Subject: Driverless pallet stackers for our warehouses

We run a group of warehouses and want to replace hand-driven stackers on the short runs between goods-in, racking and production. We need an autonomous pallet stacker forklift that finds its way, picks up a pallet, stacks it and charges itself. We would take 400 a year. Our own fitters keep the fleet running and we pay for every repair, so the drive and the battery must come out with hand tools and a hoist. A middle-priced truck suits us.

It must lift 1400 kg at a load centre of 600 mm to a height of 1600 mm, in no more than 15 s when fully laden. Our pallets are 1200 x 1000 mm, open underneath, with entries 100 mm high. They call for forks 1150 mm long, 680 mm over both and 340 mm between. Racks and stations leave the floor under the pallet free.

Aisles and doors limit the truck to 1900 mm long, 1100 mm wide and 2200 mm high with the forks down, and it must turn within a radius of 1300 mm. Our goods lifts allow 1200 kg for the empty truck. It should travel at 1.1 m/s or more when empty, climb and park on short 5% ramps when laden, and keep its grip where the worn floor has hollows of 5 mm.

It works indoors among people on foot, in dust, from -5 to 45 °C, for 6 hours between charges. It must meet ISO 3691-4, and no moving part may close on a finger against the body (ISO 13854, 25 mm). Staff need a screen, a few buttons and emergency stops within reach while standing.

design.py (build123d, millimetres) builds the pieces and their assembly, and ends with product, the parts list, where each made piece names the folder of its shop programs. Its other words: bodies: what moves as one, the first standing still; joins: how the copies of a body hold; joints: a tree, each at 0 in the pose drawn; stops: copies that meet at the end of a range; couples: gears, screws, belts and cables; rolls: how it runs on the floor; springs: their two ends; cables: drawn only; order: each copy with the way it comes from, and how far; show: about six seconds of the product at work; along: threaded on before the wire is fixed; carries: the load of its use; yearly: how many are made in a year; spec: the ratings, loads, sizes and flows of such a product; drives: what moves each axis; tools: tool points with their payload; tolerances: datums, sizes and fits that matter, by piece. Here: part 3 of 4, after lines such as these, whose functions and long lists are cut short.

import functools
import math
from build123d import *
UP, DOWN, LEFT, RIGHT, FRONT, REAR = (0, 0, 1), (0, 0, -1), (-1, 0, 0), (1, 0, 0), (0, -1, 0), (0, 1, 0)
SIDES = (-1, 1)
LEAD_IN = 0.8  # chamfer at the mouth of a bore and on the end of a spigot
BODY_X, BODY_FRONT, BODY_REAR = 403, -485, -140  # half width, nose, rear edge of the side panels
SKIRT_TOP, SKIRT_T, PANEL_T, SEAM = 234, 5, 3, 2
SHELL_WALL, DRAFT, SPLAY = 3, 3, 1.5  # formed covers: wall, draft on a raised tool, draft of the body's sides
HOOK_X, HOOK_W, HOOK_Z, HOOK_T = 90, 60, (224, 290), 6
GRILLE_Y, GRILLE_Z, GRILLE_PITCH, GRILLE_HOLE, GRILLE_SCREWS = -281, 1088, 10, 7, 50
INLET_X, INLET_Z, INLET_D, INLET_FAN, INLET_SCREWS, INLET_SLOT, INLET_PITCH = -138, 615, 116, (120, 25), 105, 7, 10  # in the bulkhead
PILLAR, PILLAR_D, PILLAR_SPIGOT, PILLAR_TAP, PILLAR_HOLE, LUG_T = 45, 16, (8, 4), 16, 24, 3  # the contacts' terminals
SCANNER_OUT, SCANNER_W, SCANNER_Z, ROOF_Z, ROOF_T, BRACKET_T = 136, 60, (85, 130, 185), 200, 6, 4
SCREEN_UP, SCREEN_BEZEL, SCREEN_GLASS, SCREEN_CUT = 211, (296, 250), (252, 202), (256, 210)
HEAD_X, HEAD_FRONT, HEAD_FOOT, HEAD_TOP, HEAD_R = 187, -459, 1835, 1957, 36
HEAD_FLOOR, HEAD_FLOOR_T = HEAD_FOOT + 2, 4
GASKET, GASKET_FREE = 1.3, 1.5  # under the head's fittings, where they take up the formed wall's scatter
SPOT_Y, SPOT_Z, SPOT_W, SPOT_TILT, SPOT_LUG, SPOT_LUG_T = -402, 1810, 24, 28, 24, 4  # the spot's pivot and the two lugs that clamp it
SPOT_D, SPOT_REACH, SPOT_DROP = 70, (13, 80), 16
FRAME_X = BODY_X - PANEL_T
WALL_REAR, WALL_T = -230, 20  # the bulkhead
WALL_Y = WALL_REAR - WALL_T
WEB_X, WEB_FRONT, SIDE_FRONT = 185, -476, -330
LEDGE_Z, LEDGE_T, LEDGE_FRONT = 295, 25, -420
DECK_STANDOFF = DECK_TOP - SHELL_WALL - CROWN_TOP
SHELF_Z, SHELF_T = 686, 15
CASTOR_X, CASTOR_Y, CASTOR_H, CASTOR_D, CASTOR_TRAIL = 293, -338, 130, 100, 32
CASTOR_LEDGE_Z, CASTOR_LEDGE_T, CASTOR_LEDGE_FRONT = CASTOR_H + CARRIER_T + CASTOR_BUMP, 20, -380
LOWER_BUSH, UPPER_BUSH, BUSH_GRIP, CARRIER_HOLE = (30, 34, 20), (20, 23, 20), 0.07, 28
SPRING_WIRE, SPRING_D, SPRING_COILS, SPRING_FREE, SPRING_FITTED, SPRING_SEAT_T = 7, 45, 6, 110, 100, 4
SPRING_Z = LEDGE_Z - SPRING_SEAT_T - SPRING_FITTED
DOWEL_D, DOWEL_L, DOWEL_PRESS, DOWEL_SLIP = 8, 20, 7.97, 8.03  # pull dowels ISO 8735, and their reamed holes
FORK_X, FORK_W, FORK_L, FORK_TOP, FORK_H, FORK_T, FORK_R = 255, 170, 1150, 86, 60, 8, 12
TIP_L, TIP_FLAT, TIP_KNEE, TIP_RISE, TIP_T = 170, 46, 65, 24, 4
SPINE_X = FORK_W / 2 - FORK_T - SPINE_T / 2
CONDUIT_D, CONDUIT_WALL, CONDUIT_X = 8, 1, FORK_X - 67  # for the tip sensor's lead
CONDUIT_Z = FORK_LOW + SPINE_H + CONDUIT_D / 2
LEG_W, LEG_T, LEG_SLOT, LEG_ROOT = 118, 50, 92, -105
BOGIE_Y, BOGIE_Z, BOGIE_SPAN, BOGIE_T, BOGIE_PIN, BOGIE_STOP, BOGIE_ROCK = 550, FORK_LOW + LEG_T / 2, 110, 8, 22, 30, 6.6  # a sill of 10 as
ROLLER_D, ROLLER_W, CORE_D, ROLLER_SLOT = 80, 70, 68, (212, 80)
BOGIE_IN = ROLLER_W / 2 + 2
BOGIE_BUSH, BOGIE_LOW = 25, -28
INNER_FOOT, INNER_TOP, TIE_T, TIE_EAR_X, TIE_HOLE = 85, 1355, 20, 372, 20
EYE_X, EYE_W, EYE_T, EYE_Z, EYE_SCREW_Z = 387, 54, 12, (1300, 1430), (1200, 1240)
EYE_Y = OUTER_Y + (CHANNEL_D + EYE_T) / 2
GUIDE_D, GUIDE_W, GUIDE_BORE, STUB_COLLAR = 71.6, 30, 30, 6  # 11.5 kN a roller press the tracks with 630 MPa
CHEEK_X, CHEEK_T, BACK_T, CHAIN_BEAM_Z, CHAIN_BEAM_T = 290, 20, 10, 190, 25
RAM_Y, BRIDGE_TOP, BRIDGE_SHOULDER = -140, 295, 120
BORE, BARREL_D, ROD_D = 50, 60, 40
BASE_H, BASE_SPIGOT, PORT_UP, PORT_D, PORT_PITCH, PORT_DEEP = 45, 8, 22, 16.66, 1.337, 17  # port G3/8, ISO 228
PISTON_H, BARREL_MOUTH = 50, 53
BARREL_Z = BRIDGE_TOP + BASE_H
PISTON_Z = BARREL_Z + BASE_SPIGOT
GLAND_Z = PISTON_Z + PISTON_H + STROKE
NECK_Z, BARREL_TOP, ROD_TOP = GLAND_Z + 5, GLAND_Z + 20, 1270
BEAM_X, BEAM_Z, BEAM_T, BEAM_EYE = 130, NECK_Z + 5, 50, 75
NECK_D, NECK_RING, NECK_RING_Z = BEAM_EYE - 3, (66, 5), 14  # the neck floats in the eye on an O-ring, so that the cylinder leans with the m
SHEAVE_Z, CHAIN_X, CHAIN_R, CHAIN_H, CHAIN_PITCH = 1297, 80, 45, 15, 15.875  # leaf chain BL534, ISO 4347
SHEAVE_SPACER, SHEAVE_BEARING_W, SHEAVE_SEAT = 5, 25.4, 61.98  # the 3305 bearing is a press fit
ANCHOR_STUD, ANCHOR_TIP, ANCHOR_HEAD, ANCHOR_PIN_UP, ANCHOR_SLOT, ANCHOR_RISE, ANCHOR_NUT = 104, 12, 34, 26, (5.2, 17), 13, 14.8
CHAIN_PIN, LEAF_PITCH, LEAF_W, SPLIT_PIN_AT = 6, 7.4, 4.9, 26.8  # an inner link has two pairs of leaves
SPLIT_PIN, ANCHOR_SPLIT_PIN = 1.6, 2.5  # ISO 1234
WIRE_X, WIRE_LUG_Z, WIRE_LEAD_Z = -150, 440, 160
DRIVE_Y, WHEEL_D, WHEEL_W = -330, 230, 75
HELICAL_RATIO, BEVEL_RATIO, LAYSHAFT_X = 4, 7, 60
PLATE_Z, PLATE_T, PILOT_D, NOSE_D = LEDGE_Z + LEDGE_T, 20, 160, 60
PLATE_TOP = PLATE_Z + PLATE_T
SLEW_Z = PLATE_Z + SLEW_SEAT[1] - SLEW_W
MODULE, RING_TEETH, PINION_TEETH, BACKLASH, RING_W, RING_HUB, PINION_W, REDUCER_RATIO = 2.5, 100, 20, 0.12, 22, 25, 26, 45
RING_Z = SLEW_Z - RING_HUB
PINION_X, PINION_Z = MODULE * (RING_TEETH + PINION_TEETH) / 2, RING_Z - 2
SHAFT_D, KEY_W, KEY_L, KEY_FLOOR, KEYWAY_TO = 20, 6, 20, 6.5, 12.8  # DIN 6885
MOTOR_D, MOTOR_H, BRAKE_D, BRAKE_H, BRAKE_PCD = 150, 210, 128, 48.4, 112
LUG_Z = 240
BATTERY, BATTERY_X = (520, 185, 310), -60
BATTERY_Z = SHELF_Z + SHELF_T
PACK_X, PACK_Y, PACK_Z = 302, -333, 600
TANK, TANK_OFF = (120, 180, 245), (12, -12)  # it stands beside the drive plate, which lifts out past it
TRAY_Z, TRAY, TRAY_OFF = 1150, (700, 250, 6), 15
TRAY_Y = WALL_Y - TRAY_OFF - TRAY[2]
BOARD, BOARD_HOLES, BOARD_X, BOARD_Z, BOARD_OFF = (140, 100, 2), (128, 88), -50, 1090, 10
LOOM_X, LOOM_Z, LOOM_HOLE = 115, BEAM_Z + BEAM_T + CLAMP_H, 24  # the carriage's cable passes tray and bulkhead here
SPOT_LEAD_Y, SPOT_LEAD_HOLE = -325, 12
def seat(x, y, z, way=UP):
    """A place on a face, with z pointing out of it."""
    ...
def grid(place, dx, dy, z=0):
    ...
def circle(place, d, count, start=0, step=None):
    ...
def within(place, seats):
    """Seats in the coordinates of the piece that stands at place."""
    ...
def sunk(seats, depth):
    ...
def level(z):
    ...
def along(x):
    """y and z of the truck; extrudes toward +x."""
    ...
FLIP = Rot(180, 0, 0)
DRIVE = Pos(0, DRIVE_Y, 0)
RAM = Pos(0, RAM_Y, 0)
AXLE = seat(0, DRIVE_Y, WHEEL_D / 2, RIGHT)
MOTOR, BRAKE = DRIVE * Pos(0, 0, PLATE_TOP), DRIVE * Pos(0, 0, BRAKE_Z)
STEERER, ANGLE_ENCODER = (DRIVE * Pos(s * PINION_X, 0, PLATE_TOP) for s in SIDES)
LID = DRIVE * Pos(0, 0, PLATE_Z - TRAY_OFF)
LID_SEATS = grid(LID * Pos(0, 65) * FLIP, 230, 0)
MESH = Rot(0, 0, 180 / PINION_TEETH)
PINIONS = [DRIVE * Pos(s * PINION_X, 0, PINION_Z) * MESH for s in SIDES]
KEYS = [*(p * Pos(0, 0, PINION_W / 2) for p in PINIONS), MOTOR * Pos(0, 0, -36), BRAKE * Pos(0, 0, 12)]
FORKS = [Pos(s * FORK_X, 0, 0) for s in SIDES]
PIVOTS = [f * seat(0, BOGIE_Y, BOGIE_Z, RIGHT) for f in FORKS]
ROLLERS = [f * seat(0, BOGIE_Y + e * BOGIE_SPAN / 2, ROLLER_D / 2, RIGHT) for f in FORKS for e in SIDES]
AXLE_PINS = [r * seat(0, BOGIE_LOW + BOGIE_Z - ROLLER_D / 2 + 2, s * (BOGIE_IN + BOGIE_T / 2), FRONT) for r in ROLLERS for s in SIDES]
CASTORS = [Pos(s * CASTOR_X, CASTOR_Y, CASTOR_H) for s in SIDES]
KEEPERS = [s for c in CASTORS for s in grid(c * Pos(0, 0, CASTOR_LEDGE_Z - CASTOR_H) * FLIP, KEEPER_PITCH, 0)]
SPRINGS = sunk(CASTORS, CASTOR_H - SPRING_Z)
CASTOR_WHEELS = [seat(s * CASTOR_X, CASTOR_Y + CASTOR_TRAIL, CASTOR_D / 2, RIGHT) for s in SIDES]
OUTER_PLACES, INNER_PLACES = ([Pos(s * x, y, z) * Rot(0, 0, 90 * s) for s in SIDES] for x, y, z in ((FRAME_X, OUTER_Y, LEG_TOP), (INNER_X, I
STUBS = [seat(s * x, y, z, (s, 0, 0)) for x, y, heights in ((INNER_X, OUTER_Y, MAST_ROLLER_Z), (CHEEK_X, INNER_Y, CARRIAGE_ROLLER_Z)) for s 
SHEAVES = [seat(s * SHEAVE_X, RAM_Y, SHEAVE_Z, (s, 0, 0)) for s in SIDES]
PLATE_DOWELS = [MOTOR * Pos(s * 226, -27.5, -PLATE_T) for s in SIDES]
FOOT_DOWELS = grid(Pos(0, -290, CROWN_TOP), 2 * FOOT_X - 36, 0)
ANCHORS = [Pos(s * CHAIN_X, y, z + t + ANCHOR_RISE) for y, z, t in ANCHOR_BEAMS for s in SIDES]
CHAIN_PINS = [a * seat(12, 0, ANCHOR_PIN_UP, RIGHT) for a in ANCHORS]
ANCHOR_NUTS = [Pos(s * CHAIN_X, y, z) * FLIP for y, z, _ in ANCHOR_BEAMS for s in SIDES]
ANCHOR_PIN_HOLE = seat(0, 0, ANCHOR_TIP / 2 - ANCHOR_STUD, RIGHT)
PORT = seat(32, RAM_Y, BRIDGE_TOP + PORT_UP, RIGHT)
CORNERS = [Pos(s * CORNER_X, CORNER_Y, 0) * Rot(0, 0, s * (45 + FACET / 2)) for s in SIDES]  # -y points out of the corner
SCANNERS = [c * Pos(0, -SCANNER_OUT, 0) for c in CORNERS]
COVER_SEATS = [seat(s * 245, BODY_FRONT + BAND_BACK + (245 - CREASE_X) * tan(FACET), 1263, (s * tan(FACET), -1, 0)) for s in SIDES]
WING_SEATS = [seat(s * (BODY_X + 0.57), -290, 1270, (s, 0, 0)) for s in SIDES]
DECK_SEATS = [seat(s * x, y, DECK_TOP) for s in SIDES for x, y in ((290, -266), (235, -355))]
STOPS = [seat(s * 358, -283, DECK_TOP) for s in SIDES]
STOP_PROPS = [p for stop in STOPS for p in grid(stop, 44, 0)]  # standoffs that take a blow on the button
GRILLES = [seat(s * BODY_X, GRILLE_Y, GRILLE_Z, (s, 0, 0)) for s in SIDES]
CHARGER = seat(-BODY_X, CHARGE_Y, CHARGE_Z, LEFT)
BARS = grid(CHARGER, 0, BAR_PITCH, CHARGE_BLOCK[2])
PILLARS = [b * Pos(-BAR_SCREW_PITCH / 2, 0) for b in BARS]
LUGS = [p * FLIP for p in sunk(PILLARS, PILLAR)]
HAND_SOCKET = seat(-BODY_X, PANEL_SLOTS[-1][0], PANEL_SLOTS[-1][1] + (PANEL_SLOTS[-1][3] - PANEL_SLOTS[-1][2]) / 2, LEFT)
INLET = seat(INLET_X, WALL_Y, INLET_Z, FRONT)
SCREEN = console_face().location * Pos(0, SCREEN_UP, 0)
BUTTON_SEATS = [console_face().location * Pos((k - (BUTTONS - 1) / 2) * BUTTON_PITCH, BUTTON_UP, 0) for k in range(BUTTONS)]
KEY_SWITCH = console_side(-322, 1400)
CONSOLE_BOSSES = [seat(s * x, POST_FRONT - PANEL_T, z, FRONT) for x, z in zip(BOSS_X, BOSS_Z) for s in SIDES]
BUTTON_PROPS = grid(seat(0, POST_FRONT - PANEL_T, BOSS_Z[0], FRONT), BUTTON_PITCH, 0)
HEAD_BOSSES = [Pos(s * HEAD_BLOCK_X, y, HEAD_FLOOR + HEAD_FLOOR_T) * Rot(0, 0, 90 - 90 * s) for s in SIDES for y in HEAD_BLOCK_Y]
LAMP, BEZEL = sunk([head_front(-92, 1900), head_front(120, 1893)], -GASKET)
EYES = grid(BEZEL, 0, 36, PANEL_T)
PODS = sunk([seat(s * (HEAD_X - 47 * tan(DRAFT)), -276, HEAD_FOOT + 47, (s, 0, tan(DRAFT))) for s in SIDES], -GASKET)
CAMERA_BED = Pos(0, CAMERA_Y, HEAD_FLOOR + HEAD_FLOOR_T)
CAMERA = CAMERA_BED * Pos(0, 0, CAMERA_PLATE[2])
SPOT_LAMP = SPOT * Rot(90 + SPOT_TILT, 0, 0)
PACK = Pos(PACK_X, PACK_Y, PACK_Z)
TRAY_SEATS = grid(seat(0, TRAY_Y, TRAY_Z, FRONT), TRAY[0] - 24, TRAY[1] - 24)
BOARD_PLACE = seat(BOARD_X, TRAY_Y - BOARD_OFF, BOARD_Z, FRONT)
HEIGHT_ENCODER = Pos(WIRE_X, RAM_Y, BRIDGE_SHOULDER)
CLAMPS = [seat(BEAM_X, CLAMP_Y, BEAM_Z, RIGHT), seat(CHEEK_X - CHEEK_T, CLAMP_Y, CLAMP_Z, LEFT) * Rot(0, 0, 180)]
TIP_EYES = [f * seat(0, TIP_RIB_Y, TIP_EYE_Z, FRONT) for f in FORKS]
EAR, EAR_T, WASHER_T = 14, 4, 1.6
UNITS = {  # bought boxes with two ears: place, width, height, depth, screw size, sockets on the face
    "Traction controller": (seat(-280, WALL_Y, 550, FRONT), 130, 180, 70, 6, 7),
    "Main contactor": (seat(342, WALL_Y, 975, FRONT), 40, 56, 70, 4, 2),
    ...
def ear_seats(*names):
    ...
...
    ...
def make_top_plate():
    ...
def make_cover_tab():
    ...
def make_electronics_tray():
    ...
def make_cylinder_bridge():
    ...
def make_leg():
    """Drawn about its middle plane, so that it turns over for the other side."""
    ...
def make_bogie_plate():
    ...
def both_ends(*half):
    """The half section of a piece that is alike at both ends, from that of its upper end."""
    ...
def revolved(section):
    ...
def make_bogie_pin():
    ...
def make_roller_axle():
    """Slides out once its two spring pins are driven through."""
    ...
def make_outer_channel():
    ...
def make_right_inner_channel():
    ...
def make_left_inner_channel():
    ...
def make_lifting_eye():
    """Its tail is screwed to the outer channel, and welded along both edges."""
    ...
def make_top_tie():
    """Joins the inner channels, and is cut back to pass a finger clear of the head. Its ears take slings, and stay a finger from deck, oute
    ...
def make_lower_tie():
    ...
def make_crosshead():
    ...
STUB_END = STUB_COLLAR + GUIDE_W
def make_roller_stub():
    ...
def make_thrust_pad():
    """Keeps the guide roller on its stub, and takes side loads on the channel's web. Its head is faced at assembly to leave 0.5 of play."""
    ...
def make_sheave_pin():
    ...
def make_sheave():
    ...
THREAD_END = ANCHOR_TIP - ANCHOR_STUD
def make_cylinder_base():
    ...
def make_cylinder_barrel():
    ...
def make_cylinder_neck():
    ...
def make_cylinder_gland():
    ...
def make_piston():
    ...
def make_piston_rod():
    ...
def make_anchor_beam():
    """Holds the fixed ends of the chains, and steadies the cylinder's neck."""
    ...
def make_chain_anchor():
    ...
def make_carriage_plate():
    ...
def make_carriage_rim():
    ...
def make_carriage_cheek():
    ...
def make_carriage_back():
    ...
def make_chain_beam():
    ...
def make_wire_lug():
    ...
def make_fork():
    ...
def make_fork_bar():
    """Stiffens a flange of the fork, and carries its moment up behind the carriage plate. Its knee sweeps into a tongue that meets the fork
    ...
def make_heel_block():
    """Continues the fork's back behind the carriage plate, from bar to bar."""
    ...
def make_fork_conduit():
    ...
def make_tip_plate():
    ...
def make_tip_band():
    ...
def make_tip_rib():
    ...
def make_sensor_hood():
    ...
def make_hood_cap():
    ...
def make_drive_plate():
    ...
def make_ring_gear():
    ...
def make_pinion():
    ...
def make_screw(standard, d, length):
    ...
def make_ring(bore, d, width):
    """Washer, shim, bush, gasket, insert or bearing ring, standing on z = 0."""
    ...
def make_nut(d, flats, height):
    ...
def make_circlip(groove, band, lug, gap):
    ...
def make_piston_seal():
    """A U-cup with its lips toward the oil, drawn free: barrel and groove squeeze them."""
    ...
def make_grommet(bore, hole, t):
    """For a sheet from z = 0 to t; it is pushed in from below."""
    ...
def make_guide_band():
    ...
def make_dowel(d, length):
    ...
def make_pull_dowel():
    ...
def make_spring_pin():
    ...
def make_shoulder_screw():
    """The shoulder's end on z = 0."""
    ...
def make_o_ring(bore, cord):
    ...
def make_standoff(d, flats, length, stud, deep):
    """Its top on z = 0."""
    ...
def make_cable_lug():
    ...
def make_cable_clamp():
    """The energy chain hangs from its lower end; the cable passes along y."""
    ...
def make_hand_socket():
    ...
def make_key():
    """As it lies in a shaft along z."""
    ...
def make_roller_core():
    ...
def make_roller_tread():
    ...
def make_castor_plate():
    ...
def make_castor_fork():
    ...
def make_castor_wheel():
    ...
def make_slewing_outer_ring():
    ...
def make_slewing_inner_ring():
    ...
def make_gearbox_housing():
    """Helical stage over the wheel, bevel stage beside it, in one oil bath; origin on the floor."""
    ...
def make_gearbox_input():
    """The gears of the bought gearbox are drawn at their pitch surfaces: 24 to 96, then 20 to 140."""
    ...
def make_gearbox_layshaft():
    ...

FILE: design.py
def make_gearbox_output():
    with BuildPart() as hub:
        turned([(0, 8), (45, 8), (45, 20), (100, 20), (100, 41.8), (40, 41.8), (40, 72), (96, 72), (98, LAYSHAFT_X + 7.2), (140, LAYSHAFT_X + 10.2), (138, 88), (40, 88), (40, 111), (0, 111)])
        tapped("Wheel screw", 34, AXLE)
    return hub.part


def make_wheel_centre():
    with BuildPart() as centre:
        turned([(45, 6), (160, 6), (165, -WHEEL_W / 2), (186, -WHEEL_W / 2), (186, WHEEL_W / 2), (165, WHEEL_W / 2), (160, 20), (45, 20)])
        cleared("Wheel screw", AXLE)
    return centre.part


def make_drive_tyre():
    return revolved(both_ends((WHEEL_D, WHEEL_W / 2 - 4), (WHEEL_D - 10, WHEEL_W / 2), (186, WHEEL_W / 2)))


def make_motor_stator():
    with BuildPart() as motor:
        turned([(25.1, -6), (PILOT_D - 2 * LEAD_IN, -6), (PILOT_D - 0.04, LEAD_IN - 6), (PILOT_D - 0.04, 0), (200, 0), (200, 12), (MOTOR_D, 12), (MOTOR_D, 40), (MOTOR_D - 6, 40),
                (MOTOR_D - 6, MOTOR_H - 40), (MOTOR_D, MOTOR_H - 40), (MOTOR_D, MOTOR_H - 6), (MOTOR_D - 12, MOTOR_H), (25.1, MOTOR_H), (25.1, 165.2), (91, 165.2), (91, 44.8), (25.1, 44.8)])
        block(span(64), (-108, -70), (110, 190))  # terminal box
        holes(within(MOTOR, seats("Motor screw")), CLEARANCE[8], 12)
        tapped("Brake screw", 64, MOTOR)
    return motor.part


def make_motor_rotor():
    with BuildPart() as rotor:
        turned([(0, -50), (SHAFT_D - 2, -50), (SHAFT_D, -49), (SHAFT_D, -18), (25, -18), (25, 45), (90, 45), (90, 165), (25, 165), (25, MOTOR_H), (SHAFT_D, MOTOR_H),
                (SHAFT_D, MOTOR_H + 40), (12, MOTOR_H + 40), (12, MOTOR_H + 66), (0, MOTOR_H + 66)])
        with Locations(*within(MOTOR, KEYS[2:])):
            add(make_key(), mode=Mode.SUBTRACT)
    return rotor.part


def make_brake_body():
    with BuildPart() as body:
        turned([(35, 9), (BRAKE_D - 1, 9), (BRAKE_D - 1, 16), (BRAKE_D, 16), (BRAKE_D, BRAKE_H - 1), (BRAKE_D - 2, BRAKE_H), (35, BRAKE_H)])
        with Locations(*circle(Pos(), BRAKE_PCD, 3, 90)):
            rod(10, 0, 9)
        with Locations(seat(0, 2 - BRAKE_D / 2, 30, FRONT)):  # hand release, reached with the red cover off; it moves within the unit
            block(span(24), span(20), (-2, 12))
            rod(8, 0, 40)
            rod(18, 40, 60)
        cleared("Brake screw", BRAKE)
        tapped("Motor encoder screw", 12, BRAKE)
    return body.part


def make_brake_disc():
    with BuildPart() as disc:
        turned([(SHAFT_D, 0), (100, 0), (100, 9), (34, 9), (34, 24), (SHAFT_D, 24)])
        block((0, KEYWAY_TO), span(KEY_W), (0, 24), Mode.SUBTRACT)
    return disc.part


def make_motor_encoder():
    with BuildPart() as encoder:
        turned([(12.2, 0), (84, 0), (84, 3), (58, 3), (58, 24), (0, 24), (0, 20), (12.2, 20)])
        cleared("Motor encoder screw", BRAKE * Pos(0, 0, BRAKE_H))
    return encoder.part


def flanged_unit(d, height):
    """Flange and bearing nose, alike on the steering gearmotor and the angle encoder."""
    with BuildPart() as case:
        with BuildSketch():
            RectangleRounded(88, 102, 9)
        extrude(amount=10)
        turned([(0, -37), (NOSE_D - 2 * LEAD_IN, -37), (NOSE_D - 0.04, LEAD_IN - 37), (NOSE_D - 0.04, 0), (0, 0)])
        rod(d, 10, height)
        rod(25.1, -37, 30, Mode.SUBTRACT)
        rod(40.2, 9.9, 30.1, Mode.SUBTRACT)
        cleared("Flange screw", STEERER)
    return case.part


def make_steering_case():
    with BuildPart() as case:
        add(flanged_unit(80, 110))
        with BuildSketch(level(110)):
            RectangleRounded(62, 62, 8)
        extrude(amount=115)
        rod(56, 225, 250)  # its encoder
        block(span(26), (-46, -30), (184, 222))  # sockets for power and encoder
        turned([(0, 30), (12.2, 30), (12.2, 129.9), (37, 129.9), (37, 200.1), (0, 200.1)], Mode.SUBTRACT)
    return case.part


def make_steering_rotor():
    return revolved([(0, 30.5), (12, 30.5), (12, 130), (36, 130), (36, 200), (0, 200)])


def make_angle_encoder_case():
    with BuildPart() as case:
        add(flanged_unit(58, 70))
        rod(14, 70, 82)
    return case.part


def make_pinion_shaft():
    low = PINION_Z - PLATE_TOP
    with BuildPart() as shaft:
        turned([(6, low + 0.5), (SHAFT_D, low + 0.5), (SHAFT_D, low + PINION_W), (25, low + PINION_W), (25, 10), (40, 10), (40, 30), (0, 30), (0, low + 18), (6, low + 18)])
        with Locations((0, 0, low + PINION_W / 2)):
            add(make_key(), mode=Mode.SUBTRACT)
    return shaft.part


def make_chain_link():
    with BuildPart() as link:
        with BuildSketch(*[along(s * LEAF_PITCH / 2) for s in SIDES]):
            with Locations((0, CHAIN_PITCH / 2)):
                SlotCenterToCenter(CHAIN_PITCH, CHAIN_H, rotation=90)
            Circle(CHAIN_PIN / 2, mode=Mode.SUBTRACT)
        extrude(amount=LEAF_W / 2, both=True)
        with Locations(seat(0, 0, CHAIN_PITCH, RIGHT)):
            rod(CHAIN_PIN, *span(20))
    return link.part


def make_chain_pin():
    with BuildPart() as pin:
        turned([(0, -30), (CHAIN_PIN - 1.5, -30), (CHAIN_PIN - 0.04, -28.5), (CHAIN_PIN - 0.04, 0), (10, 0), (10, 1), (8, 2), (0, 2)])
        holes([seat(0, 0, -SPLIT_PIN_AT, REAR)], SPLIT_PIN, CHAIN_PIN)
    return pin.part


def make_post_bush(bore, hole, length):
    return make_ring(bore, hole + BUSH_GRIP, length)


def make_split_pin(d, through):
    """Half-round wire, about the middle of its hole, with the legs bent round the shaft."""
    r, gap, end = 0.43 * d, 0.01 * d, through / 2 - d / 6
    bend, wrap = 1.3 * r, through / 2 + 1.15 * r
    knee = Vector(gap + bend, 0, -math.sqrt((wrap - bend) ** 2 - (gap + bend) ** 2))
    with BuildPart() as pin:
        with BuildSketch(level(end), mode=Mode.PRIVATE) as wire:
            Circle(r)
            with Locations((gap, 0)):
                Rectangle(d, d, align=(Align.MAX, Align.CENTER), mode=Mode.SUBTRACT)
        with BuildLine(Plane.XZ, mode=Mode.PRIVATE) as leg:
            Line((gap, end), (gap, knee.Z))
            turn = TangentArc((gap, knee.Z), knee.normalized() * wrap, tangent=(0, -1))
            TangentArc(turn @ 1, (turn @ 1).rotate(Axis.Y, -45), tangent=turn % 1)
        with BuildLine(Plane.XZ, mode=Mode.PRIVATE) as eye:
            x, z = r / 2, end + r
            foot = TangentArc((gap, end), (x, z), tangent=(0, 1))
            TangentArc((x, z), (-x, z), tangent=foot % 1)
        for path in (leg, eye):
            sweep(wire.sketch, path.line)
        split(bisect_by=Plane.YZ)
        mirror(about=Plane.YZ)
    return pin.part


def make_burst_valve():
    with BuildPart() as valve:
        rod(PORT_D, -12, 0)
        hexagon(21, 0, 16)
        rod(18, 16, 34)
        Hole(4)
    return valve.part


def make_power_pack():
    wall = WALL_Y - PACK_Y
    with BuildPart() as pack:
        with BuildSketch(), Locations(TANK_OFF):
            RectangleRounded(*TANK[:2], 30)
        extrude(amount=-TANK[2])
        block(span(108), (-62, wall), (0, 65))  # valve block
        block((-102, 76), (wall - 8, wall), (0, 65))
        turned([(0, 65), (124, 65), (124, 255), (110, 270), (0, 270)])  # motor
        with Locations((30, -82)):  # filler with breather
            rod(26, 0, 30)
        with Locations(seat(-54, 20, 32, LEFT)):  # pressure port
            rod(22, 0, 20)
        with Locations(seat(-15, -62, 32, FRONT)):  # lowering valve
            rod(36, 0, 42)
        with Locations(*grid(Pos(0, -37, 0), 60, 0)):  # terminals
            rod(12, 270, 280)
        cleared("Power pack screw", PACK)
    return pack.part


def make_battery():
    width, deep, high = BATTERY
    with BuildPart() as battery:
        block(span(width), (-deep, 0), (0, high))
        fillet(battery.edges().filter_by(Axis.Z).group_by(Axis.Y)[0], 10)
        block(span(width + 56), (-EAR_T, 0), (25, 195))
        block(span(width + 44), (-135, -75), (205, 270))  # a plug at each end
        cleared("Battery screw", Pos(BATTERY_X, WALL_Y, BATTERY_Z))
    return battery.part


def sockets(name):
    """Where the plugs of a bought box sit on its face: in one row, or in a lower and an upper one."""
    place, width, _, depth, _, count = UNITS[name]
    rows = (0,) if count < 8 else (-20, 20)
    count //= len(rows)
    return [place * Pos((k + 0.5) * width / count - width / 2, y, depth) for y in rows for k in range(count)]


def make_unit(name):
    place, width, height, depth, screw, count = UNITS[name]
    with BuildPart() as unit:
        with BuildSketch():
            RectangleRounded(width, height, 4)
        extrude(amount=depth)
        block(span(width + 2 * EAR), span(height), (0, EAR_T))
        holes(within(place, ear_seats(name)), CLEARANCE[screw], EAR_T)
        for socket in within(place, sockets(name)):
            with Locations(socket):
                rod(18, 0, 8)
                block(span(3), (8, 11), (0, 8))  # its key
    return unit.part


def make_height_encoder():
    with BuildPart() as encoder:
        block(span(84), span(46), (0, EAR_T))
        block(span(58), span(46), (0, 75))
        fillet(encoder.edges().filter_by(Axis.Y).group_by(Axis.Z)[-1], 12)
        rod(12, 75, 90)
        cleared("Height encoder screw", HEIGHT_ENCODER)
    return encoder.part


def make_scanner():
    low, mid, top = SCANNER_Z
    with BuildPart() as scanner:
        with BuildSketch(level(mid)):
            RectangleRounded(SCANNER_W, SCANNER_W, 7)
        extrude(amount=top - mid)
        turned([(0, low), (34, low), (38, low + 4), (48, mid - 10), (56, mid - 8), (56, mid), (0, mid)])
        tapped("Scanner screw", 12, SCANNERS[0])
    return scanner.part


def make_touch_screen():
    with BuildPart() as screen:
        with BuildSketch():
            RectangleRounded(*SCREEN_BEZEL, 12)
        extrude(amount=10)
        chamfer(screen.edges().group_by(Axis.Z)[-1], 3)
        with BuildSketch():
            RectangleRounded(SCREEN_CUT[0] - 2, SCREEN_CUT[1] - 2, 6)
        extrude(amount=-38)
        block(*map(span, SCREEN_GLASS), (7, 10), Mode.SUBTRACT)
        tapped("Screen screw", 11, SCREEN)
    return screen.part


def make_screen_glass():
    with BuildPart() as glass:
        block(*map(span, SCREEN_GLASS), (7, 9))
    return glass.part


def make_operator(d, height, edge, barrel=22, deep=30):
    """A button, lamp, sensor or antenna: a rounded head on a threaded barrel."""
    with BuildPart() as head:
        rod(d, 0, height)
        fillet(head.edges().group_by(Axis.Z)[-1], edge)
        rod(barrel, -deep, 0)
    return head.part


def make_key_switch():
    with BuildPart() as switch:
        add(make_operator(28, 6, 2))
        block(span(2), span(12), (2, 6), Mode.SUBTRACT)
    return switch.part


def make_stop_body():
    with BuildPart() as body:
        add(make_operator(30, 9, 1, deep=38))
        Hole(9, 9)
    return body.part


def make_stop_head():
    with BuildPart() as head:
        rod(40, 14, 31)
        fillet(head.edges().group_by(Axis.Z)[-1], 10)
        rod(18, -4, 14)
    return head.part


def make_spot_lamp():
    back, lens = SPOT_REACH
    with BuildPart() as lamp:
        with Locations((0, -SPOT_DROP, 0)):
            rod(SPOT_D, back, lens)
            fillet(lamp.edges().group_by(Axis.Z)[0], 20)
            fillet(lamp.edges().group_by(Axis.Z)[-1], 6)
            rod(SPOT_D - 16, lens - 3, lens, Mode.SUBTRACT)
        block(span(SPOT_W), span(20), (0, back + 8))
        with Locations(seat(0, 0, 0, RIGHT)):
            rod(20, *span(SPOT_W))
        holes([seat(s * SPOT_W / 2, 0, 0, RIGHT) for s in SIDES], 6, 10)
    return lamp.part


def make_camera():
    with BuildPart() as camera:
        block(span(84), span(50), (0, EAR_T))
        block(span(56), span(50), (0, 60))
        rod(36, 60, 98)
        rod(22, 98, HEAD_TOP - CAMERA.position.Z)
        cleared("Camera screw", CAMERA)
    return camera.part


def grille_frame(deep):
    """The square frame of the speaker or the fan, behind a side panel."""
    with BuildPart() as frame:
        with BuildSketch(level(-PANEL_T)):
            RectangleRounded(60, 60, 5)
        extrude(amount=-deep)
        holes(grid(Pos(), GRILLE_SCREWS, GRILLE_SCREWS), 4, 30)
    return frame.part


def make_speaker():
    with BuildPart() as speaker:
        add(grille_frame(8))
        turned([(0, -34), (36, -34), (36, -22), (56, -10), (0, -10)])
        turned([(0, -14), (18, -14), (54, -PANEL_T), (0, -PANEL_T)], Mode.SUBTRACT)
    return speaker.part


def make_fan():
    with BuildPart() as fan:
        add(grille_frame(25))
        Hole(28)
        rod(26, -28, -6)
        with Locations(*[p * Rot(35, 0, 0) for p in circle(Pos(0, 0, -16), 40, 7)]):
            Box(17, 1.5, 16)
    return fan.part


def make_inlet_fan():
    side, deep = INLET_FAN
    with BuildPart() as fan:
        with BuildSketch():
            RectangleRounded(side, side, 6)
        extrude(amount=deep)
        Hole(INLET_D / 2 - 1)
        rod(42, 0, deep)
        with Locations(*[p * Rot(35, 0, 0) for p in circle(Pos(0, 0, deep / 2), 76, 7)]):
            Box(40, 1.5, 20)
        for turn in (45, -45):  # the guard that keeps the filter mat off the blades
            with Locations(Rot(0, 0, turn)):
                block(span(side), span(4), (0, 2))
        cleared("Inlet fan screw", INLET)
    return fan.part


def make_interface_board():
    with BuildPart() as board:
        with BuildSketch():
            Rectangle(*BOARD[:2])
            with GridLocations(*BOARD_HOLES, 2, 2):
                Circle(1.6, mode=Mode.SUBTRACT)
        extrude(amount=BOARD[2])
    return board.part


def copies(piece, places):
    return [place * piece for place in places]


def screws(name):
    *size, places = SCREWS[name]
    return copies(make_screw(*size), places)


def pair(x, y=0, z=0):
    return [Pos(s * x, y, z) for s in SIDES]


def turned_over(z, x=0):
    return [Pos(-x, 0, z) * Rot(0, 180, 0), Pos(x, 0, z)]


def turned_round(x, y, z=0):
    return [Pos(-x, y, z) * Rot(0, 0, 180), Pos(x, y, z)]


def ends(places, distance):
    """Both ends of each axle, z pointing outward."""
    return [p * turn * Pos(0, 0, distance) for p in places for turn in (FLIP, Pos())]


def behind(places, wall):
    return [p * FLIP for p in sunk(places, wall)]


if __name__ == "__main__":
    assembly = Compound(children=[
        Pos() * make_base_plate(),  # Base plate-1
        Pos() * make_bulkhead(),  # Bulkhead-1
        Pos() * make_wheel_guard(),  # Wheel guard-1
        INLET * Pos(0, 0, -WALL_T) * make_inlet_grille(),  # Inlet grille-1
        *copies(make_web(), pair(WEB_X + WALL_T / 2)),  # Web

        *copies(make_side_plate(), pair(FRAME_X - WALL_T / 2)),  # Side plate
        *copies(make_castor_ledge(), turned_over(CASTOR_LEDGE_Z + CASTOR_LEDGE_T / 2)),  # Castor ledge
        *copies(make_drive_ledge(), turned_over(LEDGE_Z + LEDGE_T / 2)),  # Drive ledge
        *copies(make_skirt_post(), turned_round(0, BODY_FRONT + PANEL_T + 5)),  # Skirt post
        *copies(make_steering_stop(), pair(WEB_X - 27.5, DRIVE_Y - 18, LUG_Z)),  # Steering stop
        Pos() * make_battery_shelf(),  # Battery shelf-1
        Pos(120, WALL_Y, SHELF_Z) * make_shelf_gusset(),  # Shelf gusset-1
        Pos() * make_top_plate(),  # Top plate-1
        *copies(make_cover_tab(), sunk(COVER_SEATS, SHELL_WALL)),  # Cover tab
        *copies(make_leg(), turned_over(BOGIE_Z, FORK_X)),  # Leg
        RAM * make_cylinder_bridge(),  # Cylinder bridge-1
        *copies(make_outer_channel(), OUTER_PLACES),  # Outer channel
        *copies(make_lifting_eye(), pair(EYE_X, EYE_Y)),  # Lifting eye
        *screws("Eye screw"),  # Eye screw
        *copies(make_pull_dowel(), sunk(PLATE_DOWELS + FOOT_DOWELS, DOWEL_L / 2)),  # Dowel

        *copies(make_bogie_pin(), PIVOTS),  # Bogie pin
        *copies(make_bogie_plate(), [p * Pos(0, 0, s * (BOGIE_IN + BOGIE_T / 2)) for p in PIVOTS for s in SIDES]),  # Bogie plate
        *copies(make_ring(BOGIE_PIN, BOGIE_BUSH, BOGIE_T), ends(PIVOTS, BOGIE_IN)),  # Bogie bush
        *copies(make_pull_dowel(), ends([p * Pos(BOGIE_STOP, 0, 0) for p in PIVOTS], LEG_W / 2 - 20)),  # Bogie stop pin
        *screws("Bogie set screw"),  # Bogie set screw
        *copies(make_roller_axle(), ROLLERS),  # Roller axle
        *copies(make_spring_pin(), AXLE_PINS),  # Axle pin
        *copies(make_roller_core(), ROLLERS),  # Roller core
        *copies(make_roller_tread(), ROLLERS),  # Roller tread
        *copies(make_ring(20, 28.6, 14), ends(ROLLERS, ROLLER_W / 2 - 14)),  # Roller bearing inner ring
        *copies(make_ring(28.7, 47, 14), ends(ROLLERS, ROLLER_W / 2 - 14)),  # Roller bearing outer ring
        *copies(make_ring(20, 28, 2), ends(ROLLERS, ROLLER_W / 2)),  # Roller shim
        *copies(make_castor_carrier(), CASTORS),  # Castor carrier
        *copies(make_castor_post(), CASTORS),  # Castor post
        *copies(make_post_bush(*LOWER_BUSH), pair(CASTOR_X, CASTOR_Y, CASTOR_LEDGE_Z)),  # Lower bush
        *copies(make_post_bush(*UPPER_BUSH), pair(CASTOR_X, CASTOR_Y, LEDGE_Z)),  # Upper bush
        *copies(make_castor_spring(), SPRINGS),  # Castor spring
        *copies(make_spring_seat(), sunk(SPRINGS, SPRING_SEAT_T) + behind(SPRINGS, SPRING_Z - LEDGE_Z)),  # Spring seat
        *copies(make_shoulder_screw(), KEEPERS),  # Shoulder screw
        *copies(make_castor_plate(), CASTORS),  # Castor plate
        *copies(make_castor_fork(), CASTORS),  # Castor fork
        *copies(make_castor_wheel(), CASTOR_WHEELS),  # Castor wheel
        *screws("Castor screw"),  # Castor screw

        MOTOR * make_drive_plate(),  # Drive plate-1
        DRIVE * Pos(0, 0, SLEW_Z) * make_slewing_outer_ring(),  # Slewing bearing outer ring-1
        DRIVE * Pos(0, 0, SLEW_Z) * make_slewing_inner_ring(),  # Slewing bearing inner ring-1
        DRIVE * Pos(0, 0, RING_Z) * make_ring_gear(),  # Ring gear-1
        *copies(make_standoff(6, 10, TRAY_OFF, 10, 9), LID_SEATS),  # Guard standoff
        LID * make_guard_lid(),  # Guard lid-1
        *screws("Guard screw"),  # Guard screw
        DRIVE * make_gearbox_housing(),  # Gearbox housing-1
        DRIVE * make_gearbox_input(),  # Gearbox input-1
        DRIVE * Pos(LAYSHAFT_X, 0, 0) * make_gearbox_layshaft(),  # Gearbox layshaft-1
        AXLE * make_gearbox_output(),  # Gearbox output-1
        AXLE * make_wheel_centre(),  # Drive wheel centre-1
        AXLE * make_drive_tyre(),  # Drive tyre-1
        MOTOR * make_motor_stator(),  # Traction motor stator-1
        MOTOR * make_motor_rotor(),  # Traction motor rotor-1
        BRAKE * make_brake_body(),  # Brake body-1
        BRAKE * make_brake_disc(),  # Brake disc-1
        BRAKE * Pos(0, 0, BRAKE_H) * make_motor_encoder(),  # Motor encoder-1
        STEERER * make_steering_case(),  # Steering motor stator-1
        STEERER * make_steering_rotor(),  # Steering motor rotor-1
        STEERER * MESH * make_pinion_shaft(),  # Steering reducer output-1
        ANGLE_ENCODER * make_angle_encoder_case(),  # Angle encoder-1
        ANGLE_ENCODER * MESH * make_pinion_shaft(),  # Angle encoder shaft-1
        *copies(make_pinion(), PINIONS),  # Pinion
        *copies(make_key(), KEYS),  # Key
        *copies(make_ring(6.6, 28, 2), sunk(PINIONS, 2)),  # Pinion washer
        *screws("Pinion screw"),  # Pinion screw
        *screws("Slewing screw"),  # Slewing screw
        *screws("Ring gear screw"),  # Ring gear screw
        *screws("Gearbox screw"),  # Gearbox screw
        *screws("Wheel screw"),  # Wheel screw
        *screws("Motor screw"),  # Motor screw
        *screws("Brake screw"),  # Brake screw
        *screws("Motor encoder screw"),  # Motor encoder screw
        *screws("Flange screw"),  # Flange screw
        *screws("Drive plate screw"),  # Drive plate screw

        INNER_PLACES[0] * make_left_inner_channel(),  # Left inner channel-1
        INNER_PLACES[1] * make_right_inner_channel(),  # Right inner channel-1
        Pos() * make_top_tie(),  # Top tie-1
        Pos() * make_lower_tie(),  # Lower tie-1
        RAM * Pos(0, 0, INNER_TOP) * make_crosshead(),  # Crosshead-1
        *screws("Crosshead set screw"),  # Crosshead set screw
        *copies(make_roller_stub(), STUBS),  # Roller stub
        *copies(make_ring(GUIDE_BORE, 44, GUIDE_W), sunk(STUBS, -STUB_COLLAR)),  # Guide bearing inner ring
        *copies(make_ring(44.1, GUIDE_D, GUIDE_W), sunk(STUBS, -STUB_COLLAR)),  # Guide roller
        *copies(make_thrust_pad(), sunk(STUBS, -STUB_END)),  # Thrust pad
        seat(0, RAM_Y, SHEAVE_Z, RIGHT) * make_sheave_pin(),  # Sheave pin-1
        *copies(make_ring(25, 35, SHEAVE_SPACER), sunk(SHEAVES, SHEAVE_SPACER)),  # Sheave shim
        *copies(make_ring(25, 38, SHEAVE_BEARING_W), SHEAVES),  # Sheave bearing inner ring
        *copies(make_ring(38.1, 62, SHEAVE_BEARING_W), SHEAVES),  # Sheave bearing outer ring
        *copies(make_sheave(), SHEAVES),  # Sheave
        *copies(make_circlip(23.9, 3, 4.4, 4.2), sunk(SHEAVES, -SHEAVE_BEARING_W - 0.05)),  # Sheave circlip

        RAM * Pos(0, 0, BRIDGE_TOP) * make_cylinder_base(),  # Cylinder base-1
        RAM * Pos(0, 0, BARREL_Z) * make_cylinder_barrel(),  # Cylinder barrel-1
        RAM * Pos(0, 0, NECK_Z) * make_cylinder_neck(),  # Cylinder neck-1
        RAM * Pos(0, 0, NECK_Z + NECK_RING_Z) * make_o_ring(*NECK_RING),  # Neck ring-1
        RAM * Pos(0, 0, GLAND_Z) * make_cylinder_gland(),  # Cylinder gland-1
        RAM * Pos(0, 0, GLAND_Z + 65) * make_ring(ROD_D, 48.2, 7),  # Rod wiper-1
        RAM * Pos(0, 0, PISTON_Z) * make_piston(),  # Piston-1
        RAM * Pos(0, 0, PISTON_Z + 6.5) * make_piston_seal(),  # Piston seal-1
        RAM * Pos(0, 0, PISTON_Z + 24.1) * make_guide_band(),  # Guide band-1
        RAM * Pos(0, 0, PISTON_Z + PISTON_H) * make_piston_rod(),  # Piston rod-1
        PORT * make_burst_valve(),  # Burst valve-1
        RAM * Pos(0, 0, BEAM_Z) * make_anchor_beam(),  # Anchor beam-1
        *screws("Anchor beam screw"),  # Anchor beam screw
        *copies(make_chain_anchor(), ANCHORS),  # Chain anchor
        *copies(make_chain_link(), sunk(ANCHORS, -ANCHOR_PIN_UP)),  # Chain end link
        *copies(make_chain_pin(), CHAIN_PINS),  # Chain pin
        *copies(make_ring(6.4, 12, WASHER_T), sunk(CHAIN_PINS, 24 + WASHER_T)),  # Chain pin washer
        *copies(make_split_pin(SPLIT_PIN, CHAIN_PIN), [p * seat(0, 0, -SPLIT_PIN_AT, REAR) for p in CHAIN_PINS]),  # Split pin
        *copies(make_nut(16, 24, 8), sunk(ANCHORS, ANCHOR_RISE)),  # Anchor lock nut
        *copies(make_nut(16, 24, ANCHOR_NUT), ANCHOR_NUTS),  # Anchor nut
        *copies(make_nut(16, 24, 8), sunk(ANCHOR_NUTS, -ANCHOR_NUT)),  # Anchor jam nut
        *copies(make_split_pin(ANCHOR_SPLIT_PIN, ANCHOR_TIP), [a * ANCHOR_PIN_HOLE for a in ANCHORS]),  # Anchor split pin
        PACK * make_power_pack(),  # Power pack-1
        *screws("Power pack screw"),  # Power pack screw
        HEIGHT_ENCODER * make_height_encoder(),  # Height encoder-1
        *screws("Height encoder screw"),  # Height encoder screw

        Pos() * make_carriage_plate(),  # Carriage plate-1
        Pos() * make_carriage_rim(),  # Carriage rim-1
        Pos() * make_carriage_back(),  # Carriage back-1
        Pos() * make_chain_beam(),  # Chain beam-1
        *copies(make_carriage_cheek(), pair(CHEEK_X - CHEEK_T / 2)),  # Carriage cheek
        Pos(WIRE_X, RAM_Y, WIRE_LUG_Z) * make_wire_lug(),  # Wire lug-1
        *copies(make_fork(), FORKS),  # Fork
        *copies(make_fork_bar(), [f * p for f in FORKS for p in pair(SPINE_X)]),  # Fork bar
        *copies(make_heel_block(), FORKS),  # Heel block
        *copies(make_fork_conduit(), [seat(s * CONDUIT_X, 0, CONDUIT_Z, REAR) for s in SIDES]),  # Fork conduit
        *copies(make_tip_plate(), pair(FORK_X, FORK_L - TIP_L)),  # Tip plate
        *copies(make_tip_band(), pair(FORK_X, FORK_L - TIP_L)),  # Tip band
        *copies(make_tip_rib(), TIP_EYES),  # Tip rib
        *copies(make_dowel(12, 50), sunk(TIP_EYES, 28)),  # Tip sensor
        *copies(make_nut(12, 17, 6), TIP_EYES + behind(TIP_EYES, TIP_T)),  # Tip sensor nut
        Pos() * make_sensor_hood(),  # Sensor hood-1
        Pos() * make_hood_cap(),  # Hood cap-1
        UNITS["Carriage node"][0] * make_unit("Carriage node"),  # Carriage node-1
        UNITS["Pallet sensor"][0] * make_unit("Pallet sensor"),  # Pallet sensor-1
        *screws("Node screw"),  # Node screw
        *screws("Pallet sensor screw"),  # Pallet sensor screw
        *copies(make_cable_clamp(), CLAMPS),  # Cable clamp
        *screws("Clamp screw"),  # Clamp screw

        Pos(BATTERY_X, WALL_Y, BATTERY_Z) * make_battery(),  # Battery-1
        *screws("Battery screw"),  # Battery screw
        UNITS["Traction controller"][0] * make_unit("Traction controller"),  # Traction controller-1
        UNITS["Main contactor"][0] * make_unit("Main contactor"),  # Main contactor-1
        UNITS["Pump contactor"][0] * make_unit("Pump contactor"),  # Pump contactor-1
        UNITS["Fuse holder"][0] * make_unit("Fuse holder"),  # Fuse holder-1
        *screws("Controller screw"),  # Controller screw
        *screws("Contactor screw"),  # Contactor screw
        *copies(make_standoff(6, 10, TRAY_OFF, 10, 9), sunk(TRAY_SEATS, TRAY[2])),  # Tray standoff
        Pos() * make_electronics_tray(),  # Electronics tray-1
        seat(LOOM_X, TRAY_Y, LOOM_Z, REAR) * make_grommet(10, LOOM_HOLE, TRAY[2]),  # Tray grommet-1
        *screws("Tray screw"),  # Tray screw
        UNITS["Computer"][0] * make_unit("Computer"),  # Computer-1
        UNITS["Converter"][0] * make_unit("Converter"),  # Converter-1
        UNITS["Safety controller"][0] * make_unit("Safety controller"),  # Safety controller-1
        UNITS["Steering controller"][0] * make_unit("Steering controller"),  # Steering controller-1
        UNITS["Branch fuse holder"][0] * make_unit("Branch fuse holder"),  # Branch fuse holder-1
        UNITS["Radio"][0] * make_unit("Radio"),  # Radio-1
        *screws("Unit screw"),  # Unit screw
        *copies(make_standoff(3, 5.5, BOARD_OFF, 6, 6), grid(BOARD_PLACE, *BOARD_HOLES)),  # Board standoff
        BOARD_PLACE * make_interface_board(),  # Interface board-1
        *screws("Board screw"),  # Board screw

        Pos() * make_tower_foot(),  # Tower foot-1
        Pos() * make_tower_post(),  # Tower post-1
        Pos() * make_console_back(),  # Console back-1
        Pos() * make_head_floor(),  # Head floor-1
        Pos(0, SPOT_LEAD_Y, HEAD_FLOOR) * make_grommet(6, SPOT_LEAD_HOLE, HEAD_FLOOR_T),  # Head grommet-1
        *screws("Tower screw"),  # Tower screw
        Pos() * make_console_shell(),  # Console shell-1
        *copies(make_lower_boss(), CONSOLE_BOSSES[:2] + BUTTON_PROPS),  # Lower boss
        *copies(make_upper_boss(), CONSOLE_BOSSES[2:]),  # Upper boss
        *copies(make_ring(4, 5, -8), behind(CONSOLE_BOSSES + HEAD_BOSSES, 0)),  # Insert
        *screws("Console screw"),  # Console screw
        SCREEN * make_touch_screen(),  # Touch screen-1
        SCREEN * make_screen_glass(),  # Screen glass-1
        *screws("Screen screw"),  # Screen screw
        *copies(make_operator(28, 4, 2), BUTTON_SEATS),  # Push button
        KEY_SWITCH * make_key_switch(),  # Key switch-1
        Pos() * make_head_shell(),  # Head shell-1
        *copies(make_head_block(), HEAD_BOSSES),  # Head block
        *screws("Head screw"),  # Head screw
        *copies(make_ring(22, 50, GASKET_FREE), sunk([LAMP, *PODS], GASKET)),  # Fitting gasket
        *copies(make_ring(18, 32, GASKET_FREE), sunk(EYES, PANEL_T + GASKET)),  # Bezel gasket
        LAMP * make_operator(58, 8, 6),  # Marker lamp-1
        *copies(make_operator(54, 53, 26, deep=16), PODS),  # Antenna
        BEZEL * make_sensor_bezel(),  # Sensor bezel-1
        *copies(make_operator(27, 5, 2, 18, 40), EYES),  # Overhead sensor
        *copies(make_nut(18, 24, 4), behind(EYES, PANEL_T + GASKET + SHELL_WALL)),  # Overhead sensor nut
        *copies(make_nut(22, 26, 5), behind([*BUTTON_SEATS, KEY_SWITCH, *sunk([LAMP, *PODS], GASKET), *STOPS], SHELL_WALL)),  # Panel nut
        CAMERA_BED * make_camera_plate(),  # Camera plate-1
        CAMERA * make_camera(),  # Navigation camera-1
        *screws("Camera plate screw"),  # Camera plate screw
        *screws("Camera screw"),  # Camera screw
        *copies(make_spot_lug(), pair((SPOT_W + SPOT_LUG_T) / 2, SPOT_Y, SPOT_Z)),  # Spot lug
        SPOT_LAMP * make_spot_lamp(),  # Spot lamp-1
        *screws("Spot screw"),  # Spot screw

        Pos() * make_skirt(),  # Skirt-1
        *screws("Skirt screw"),  # Skirt screw
        *copies(make_scanner_roof(), CORNERS),  # Scanner roof
        *copies(make_scanner_bracket(), SCANNERS),  # Scanner bracket
        *copies(make_scanner(), SCANNERS),  # Safety scanner
        *screws("Roof screw"),  # Roof screw
        *screws("Scanner screw"),  # Scanner screw
        Pos() * make_bumper_plate(),  # Bumper plate-1
        Pos() * make_bumper_rail(),  # Bumper rail-1
        Pos() * make_safety_edge(),  # Safety edge-1
        *screws("Bumper screw"),  # Bumper screw
        Pos() * make_charging_panel(),  # Charging panel-1
        Pos() * make_fan_panel(),  # Fan panel-1
        *screws("Panel screw"),  # Panel screw
        GRILLES[0] * make_speaker(),  # Speaker-1
        GRILLES[1] * make_fan(),  # Fan-1
        *screws("Grille screw"),  # Grille screw
        INLET * make_inlet_fan(),  # Inlet fan-1
        INLET * FLIP * make_dowel(INLET_D, WALL_T - PANEL_T),  # Filter mat-1
        *screws("Inlet fan screw"),  # Inlet fan screw
        HAND_SOCKET * make_hand_socket(),  # Hand control socket-1
        HAND_SOCKET * Pos(0, 0, -PANEL_T) * FLIP * make_nut(16, 19, 3),  # Socket nut-1
        CHARGER * make_charge_block(),  # Charge block-1
        *copies(make_charge_contact(), BARS),  # Charge contact
        *screws("Charge block screw"),  # Charge block screw
        *screws("Contact screw"),  # Contact screw
        *screws("Terminal screw"),  # Terminal screw
        *copies(make_terminal_pillar(), PILLARS),  # Terminal pillar
        *copies(make_cable_lug(), LUGS),  # Cable lug
        *copies(make_ring(8.4, 18, 2), sunk(LUGS, -LUG_T)),  # Terminal washer
        Pos() * make_front_cover(),  # Front cover-1
        *copies(make_cover_hook(), [seat(s * HOOK_X, BODY_FRONT + SHELL_WALL, sum(HOOK_Z) / 2, REAR) for s in SIDES]),  # Cover hook
        *copies(make_ring(6.4, 12, WASHER_T), COVER_SEATS + WING_SEATS + DECK_SEATS),  # Cover washer
        *screws("Cover screw"),  # Cover screw
        *copies(make_standoff(6, 10, DECK_STANDOFF, 10, 12), sunk(DECK_SEATS + STOP_PROPS, SHELL_WALL)),  # Deck standoff
        Pos() * make_deck(),  # Deck-1
        *screws("Deck screw"),  # Deck screw
        *copies(make_stop_body(), STOPS),  # Emergency stop button body
        *copies(make_stop_head(), STOPS),  # Emergency stop button head
    ])


# ---- The product

S355, DC01, C45, CRMO = "structural steel S355", "steel DC01", "steel C45", "alloy steel 42CrMo4"
PAINT, BLACK, RED, ZINC = "#26282e paint", "#232325 plastic", "#f01414 plastic", "zinc steel"


def each(name, *numbers):
    """Copies of a piece: the first so many, or those from one number to another."""
    first, last = (1, *numbers)[-2:] if numbers else (1, len(seats(name)))
    return [f"{name}-{k}" for k in range(first, last + 1)]


def one(*names):
    return [f"{name}-1" for name in names]


def point(place, z=0):
    return [round(v, 3) for v in (place * Pos(0, 0, z)).position]


def way(place, sign=1):
    return [round(sign * v, 5) for v in place.z_axis.direction]


def made(material, finish, *names, **more):
    return {name: {"folder": name.lower().replace(" ", "_"), "material": material, "finish": finish, **more} for name in names}


def bought(what, finish, grams, *threads, material=None):
    return {"bought": what, "finish": finish, "grams": grams, **({"threads": list(threads)} if threads else {}), **({"material": material} if material else {})}


PITCH = {3: 0.5, 4: 0.7, 6: 1, 8: 1.25, 10: 1.5, 12: 1.75, 16: 2, 20: 2.5, 22: 1.5, 60: 2, PORT_D: PORT_PITCH}


def thread(male, d, z0, z1, place=Pos(), pitch=None):
    return {"male": male, "d": d, "pitch": pitch or PITCH[d], "from": point(place, z0), "to": point(place, z1)}


def taps(name, place, start, end, count=None):
    """The tapped holes of a bought unit, from start to end under the heads of those screws."""
    return [thread(False, SCREWS[name][1], -start, -end, s) for s in within(place, seats(name)[:count])]


def standoff(d, length, stud, deep):
    return bought(f"hexagon standoff M{d} x {length}, male-female", "brass", round(0.012 * d * d * length + 0.007 * d * d * stud, 1), thread(False, d, 0, -deep), thread(True, d, -length, -length - stud), material="brass")


CASTOR = "heavy swivel castor, top plate 100 x 85, 100 x 40 polyurethane, 350 kg"
LOAD_ROLLER = "pallet truck load roller 80 x 70, cast polyurethane bonded to a steel hub, seats for two 6204, 600 kg"
SLEWING = "bolted crossed roller bearing 90 x 210 x 25, static 76.8 kN"
GEARBOX = "helical bevel wheel gearbox 28:1, taper roller bearings, oil bath, 1100 kg wheel load"
WHEEL = "polyurethane drive wheel 230 x 75, five holes, 1200 kg"
TRACTION = "AC traction motor 24 V 1500 W, 3000 rpm, 4.8 N m"
# 2.4 kN at the tyre: it holds the laden truck on 10%, and stops the empty one at 1.9 m/s2, where 3.1 would lift its legs
SPRING_BRAKE = "spring-applied brake, adjustable, set to 10 N m, with hand release, 24 V 30 W, bore 20, 128 x 48.4"
STEERING = "servo motor 24 V 400 W, 1.27 N m, with encoder and planetary reducer 45:1"
ANGLE = "absolute multiturn safety encoder, CANopen Safety, PL d, on a bearing flange, 24 V 1 W"
GUIDE = "mast guide roller bearing 30 x 71.6 x 30, sealed, static 60 kN"
SHEAVE_BEARING = "double-row ball bearing 3305-2RS, 25 x 62 x 25.4, static 20 kN"
MONITOR = "touch screen 12 inch, panel mount, 24 V 12 W"
ON_ABS = ("Console screw", "Screen screw", "Head screw", "Cover screw", "Deck screw")  # thread lock would crack it
STOP = "emergency stop button 22 mm, low 40 mm head, twist release, 2 NC, with a 0.3 m lead and M12 plug"

PIECES = {
    **made(S355, PAINT, "Base plate", "Bulkhead", "Web", "Side plate", "Castor ledge", "Drive ledge", "Skirt post", "Steering stop", "Battery shelf", "Shelf gusset",
           "Top plate", "Cover tab", "Leg", "Cylinder bridge", "Outer channel", "Lifting eye", "Drive plate", "Guard lid", "Left inner channel", "Right inner channel", "Top tie",
           "Lower tie", "Crosshead", "Roller stub", "Cylinder base", "Cylinder barrel", "Anchor beam", "Carriage plate", "Carriage rim", "Carriage back", "Chain beam",
           "Carriage cheek", "Wire lug", "Fork", "Fork bar", "Fork conduit", "Tip plate", "Tip band", "Tip rib", "Tower foot", "Tower post", "Head floor", "Scanner roof",
           "Spot lug", "Bumper plate", "Bumper rail", "Heel block", "Castor carrier", "Castor post"),
    **made(DC01, PAINT, "Skirt", "Wheel guard", "Charging panel", "Fan panel", "Scanner bracket", "Console back", "Sensor hood", "Hood cap", "Inlet grille"),
    **made(S355, ZINC, "Bogie plate", "Spring seat"),
    **made("spring steel", PAINT, "Castor spring"),
    **made(C45, "blackened steel", "Bogie pin", "Roller axle", "Sheave"),
    **made(CRMO, "blackened steel", "Ring gear", "Pinion", "Sheave pin"),
    **made(CRMO, "blackened steel", "Chain anchor", threads=[thread(True, 16, THREAD_END, -4)]),
    **made("phosphor bronze", "bronze", "Thrust pad"),
    **made("phenolic laminate", BLACK, "Charge block"),
    **made(S355, PAINT, "Cylinder neck", threads=[thread(False, 60, 45, 20)]),
    **made("cast iron", "blackened steel", "Cylinder gland", threads=[thread(True, 60, 26, 45)]),
    **made(C45, "steel", "Piston", threads=[thread(True, 20, PISTON_H + 25, PISTON_H + 5)]),
    **made("hardened shaft steel", "chrome", "Piston rod", threads=[thread(False, 20, 0, 32)]),
    **made("aluminium 5052-H32", "aluminium", "Electronics tray", "Camera plate"),
    **made("copper", "copper", "Charge contact"),
    **made("copper", "copper", "Terminal pillar"),
    **made("ABS", RED, "Front cover", "Cover hook"),
    **made("ABS", BLACK, "Deck", "Console shell", "Lower boss", "Upper boss", "Head shell", "Head block", "Sensor bezel"),
    **made("FR4", "green", "Interface board"),
    **{name: {"bought": f"{standard} M{d}x{length}", "finish": ZINC if standard in (SUNK, HEX) else "blackened steel", **({} if name in ON_ABS or standard == HEX else {"lock": "thread lock"})}
       for name, (standard, d, length, _) in SCREWS.items()},
    "Bogie bush": bought("wrapped bush 22 x 25, PTFE lined, ordered 8 long", "bronze", 6, material="bronze"),
    **dict.fromkeys(("Bogie stop pin", "Dowel"), bought("hardened pull dowel ISO 8735 8 m6 x 20, tapped M5", "ground steel", 6.5, material="hardened steel")),
    "Axle pin": bought("slotted spring pin ISO 8752 4 x 30, heavy duty, 11.24 kN", "blackened steel", 1.8, material="spring steel"),
    "Roller core": bought(LOAD_ROLLER, "steel", 1180, material="steel"),
    "Roller tread": bought(LOAD_ROLLER, "#e8603c plastic", 115, material="polyurethane"),
    "Lower bush": bought("wrapped composite bush 30 x 34 x 20", "bronze", 30, material="steel strip with sintered bronze and PTFE lining"),
    "Upper bush": bought("wrapped composite bush 20 x 23 x 20", "bronze", 15, material="steel strip with sintered bronze and PTFE lining"),
    "Shoulder screw": {**bought("shoulder screw 12 x 30, M10, ISO 7379, 12.9", "blackened steel", 49, thread(True, 10, -3, -16), material="alloy steel 12.9"), "lock": "thread lock"},
    "Roller bearing inner ring": {"bought": "BEARING 6204"},
    "Roller bearing outer ring": {"bought": "BEARING 6204"},
    "Roller shim": bought("shim ring DIN 988 20 x 28 x 2", "steel", 5, material="steel"),
    "Castor plate": bought(CASTOR, ZINC, 550, material="steel"),
    "Castor fork": bought(CASTOR, ZINC, 650, material="steel"),
    "Castor wheel": bought(CASTOR, "#e8603c plastic", 1000, material="polyurethane on cast iron"),
    "Slewing bearing outer ring": bought(SLEWING, "ground steel", 3041, material="bearing steel"),
    "Slewing bearing inner ring": bought(SLEWING, "ground steel", 1859, *taps("Ring gear screw", DRIVE * Pos(0, 0, SLEW_Z), 15, 40), material="bearing steel"),
    "Gearbox housing": bought(GEARBOX, "dark grey paint", 15500, material="cast iron"),
    "Gearbox input": bought(GEARBOX, "steel", 400, material="steel"),
    "Gearbox layshaft": bought(GEARBOX, "steel", 1300, material="steel"),
    "Gearbox output": bought(GEARBOX, "steel", 3800, *taps("Wheel screw", AXLE, 14, 34), material="steel"),
    "Drive wheel centre": bought(WHEEL, "dark grey paint", 5200, material="cast iron"),
    "Drive tyre": bought(WHEEL, "#e8603c plastic", 1300, material="polyurethane"),
    "Traction motor stator": bought(TRACTION, "aluminium", 14000, *taps("Brake screw", MOTOR, BRAKE_H, 64), material="steel"),
    "Traction motor rotor": bought(TRACTION, "steel", 6300, material="steel"),

    "Brake body": bought(SPRING_BRAKE, ZINC, 2344, *taps("Motor encoder screw", BRAKE, 3, 12), material="steel"),
    "Brake disc": bought(SPRING_BRAKE, "blackened steel", 255, material="steel"),
    "Motor encoder": bought("sine-cosine safety encoder, PL d, 12 mm hollow shaft, 1024 lines, second incremental output, 24 V 1 W", "aluminium", 180),
    "Steering motor stator": bought(STEERING, "black paint", 4300, material="steel"),
    "Steering motor rotor": bought(STEERING, "steel", 500, material="steel"),
    "Steering reducer output": bought(STEERING, "steel", 450, thread(False, 6, PINION_Z - PLATE_TOP + 0.5, PINION_Z - PLATE_TOP + 18), material="steel"),
    "Angle encoder": bought(ANGLE, "aluminium", 800, material="aluminium"),
    "Angle encoder shaft": bought(ANGLE, "steel", 450, thread(False, 6, PINION_Z - PLATE_TOP + 0.5, PINION_Z - PLATE_TOP + 18), material="steel"),
    "Key": bought("round-ended shaft key 6 x 6 x 20", "steel", 5, material="steel"),
    "Pinion washer": bought("shaft end washer 6.6 x 28 x 2", ZINC, 9, material="steel"),
    "Guide bearing inner ring": bought(GUIDE, "ground steel", 180, material="bearing steel"),
    "Guide roller": bought(GUIDE, "ground steel", 510, material="bearing steel"),
    "Sheave shim": bought("ground spacer ring 25 x 35 x 5", "steel", 18, material="steel"),
    "Sheave bearing inner ring": bought(SHEAVE_BEARING, "ground steel", 110, material="bearing steel"),
    "Sheave bearing outer ring": bought(SHEAVE_BEARING, "ground steel", 240, material="bearing steel"),
    "Sheave circlip": {**bought("shaft circlip DIN 471 25 x 1.2, groove 23.9 x 1.3", "blackened steel", 2, material="spring steel"), "flexible": True},
    "Neck ring": {"bought": "ORING 66x5", "material": "rubber NBR"},
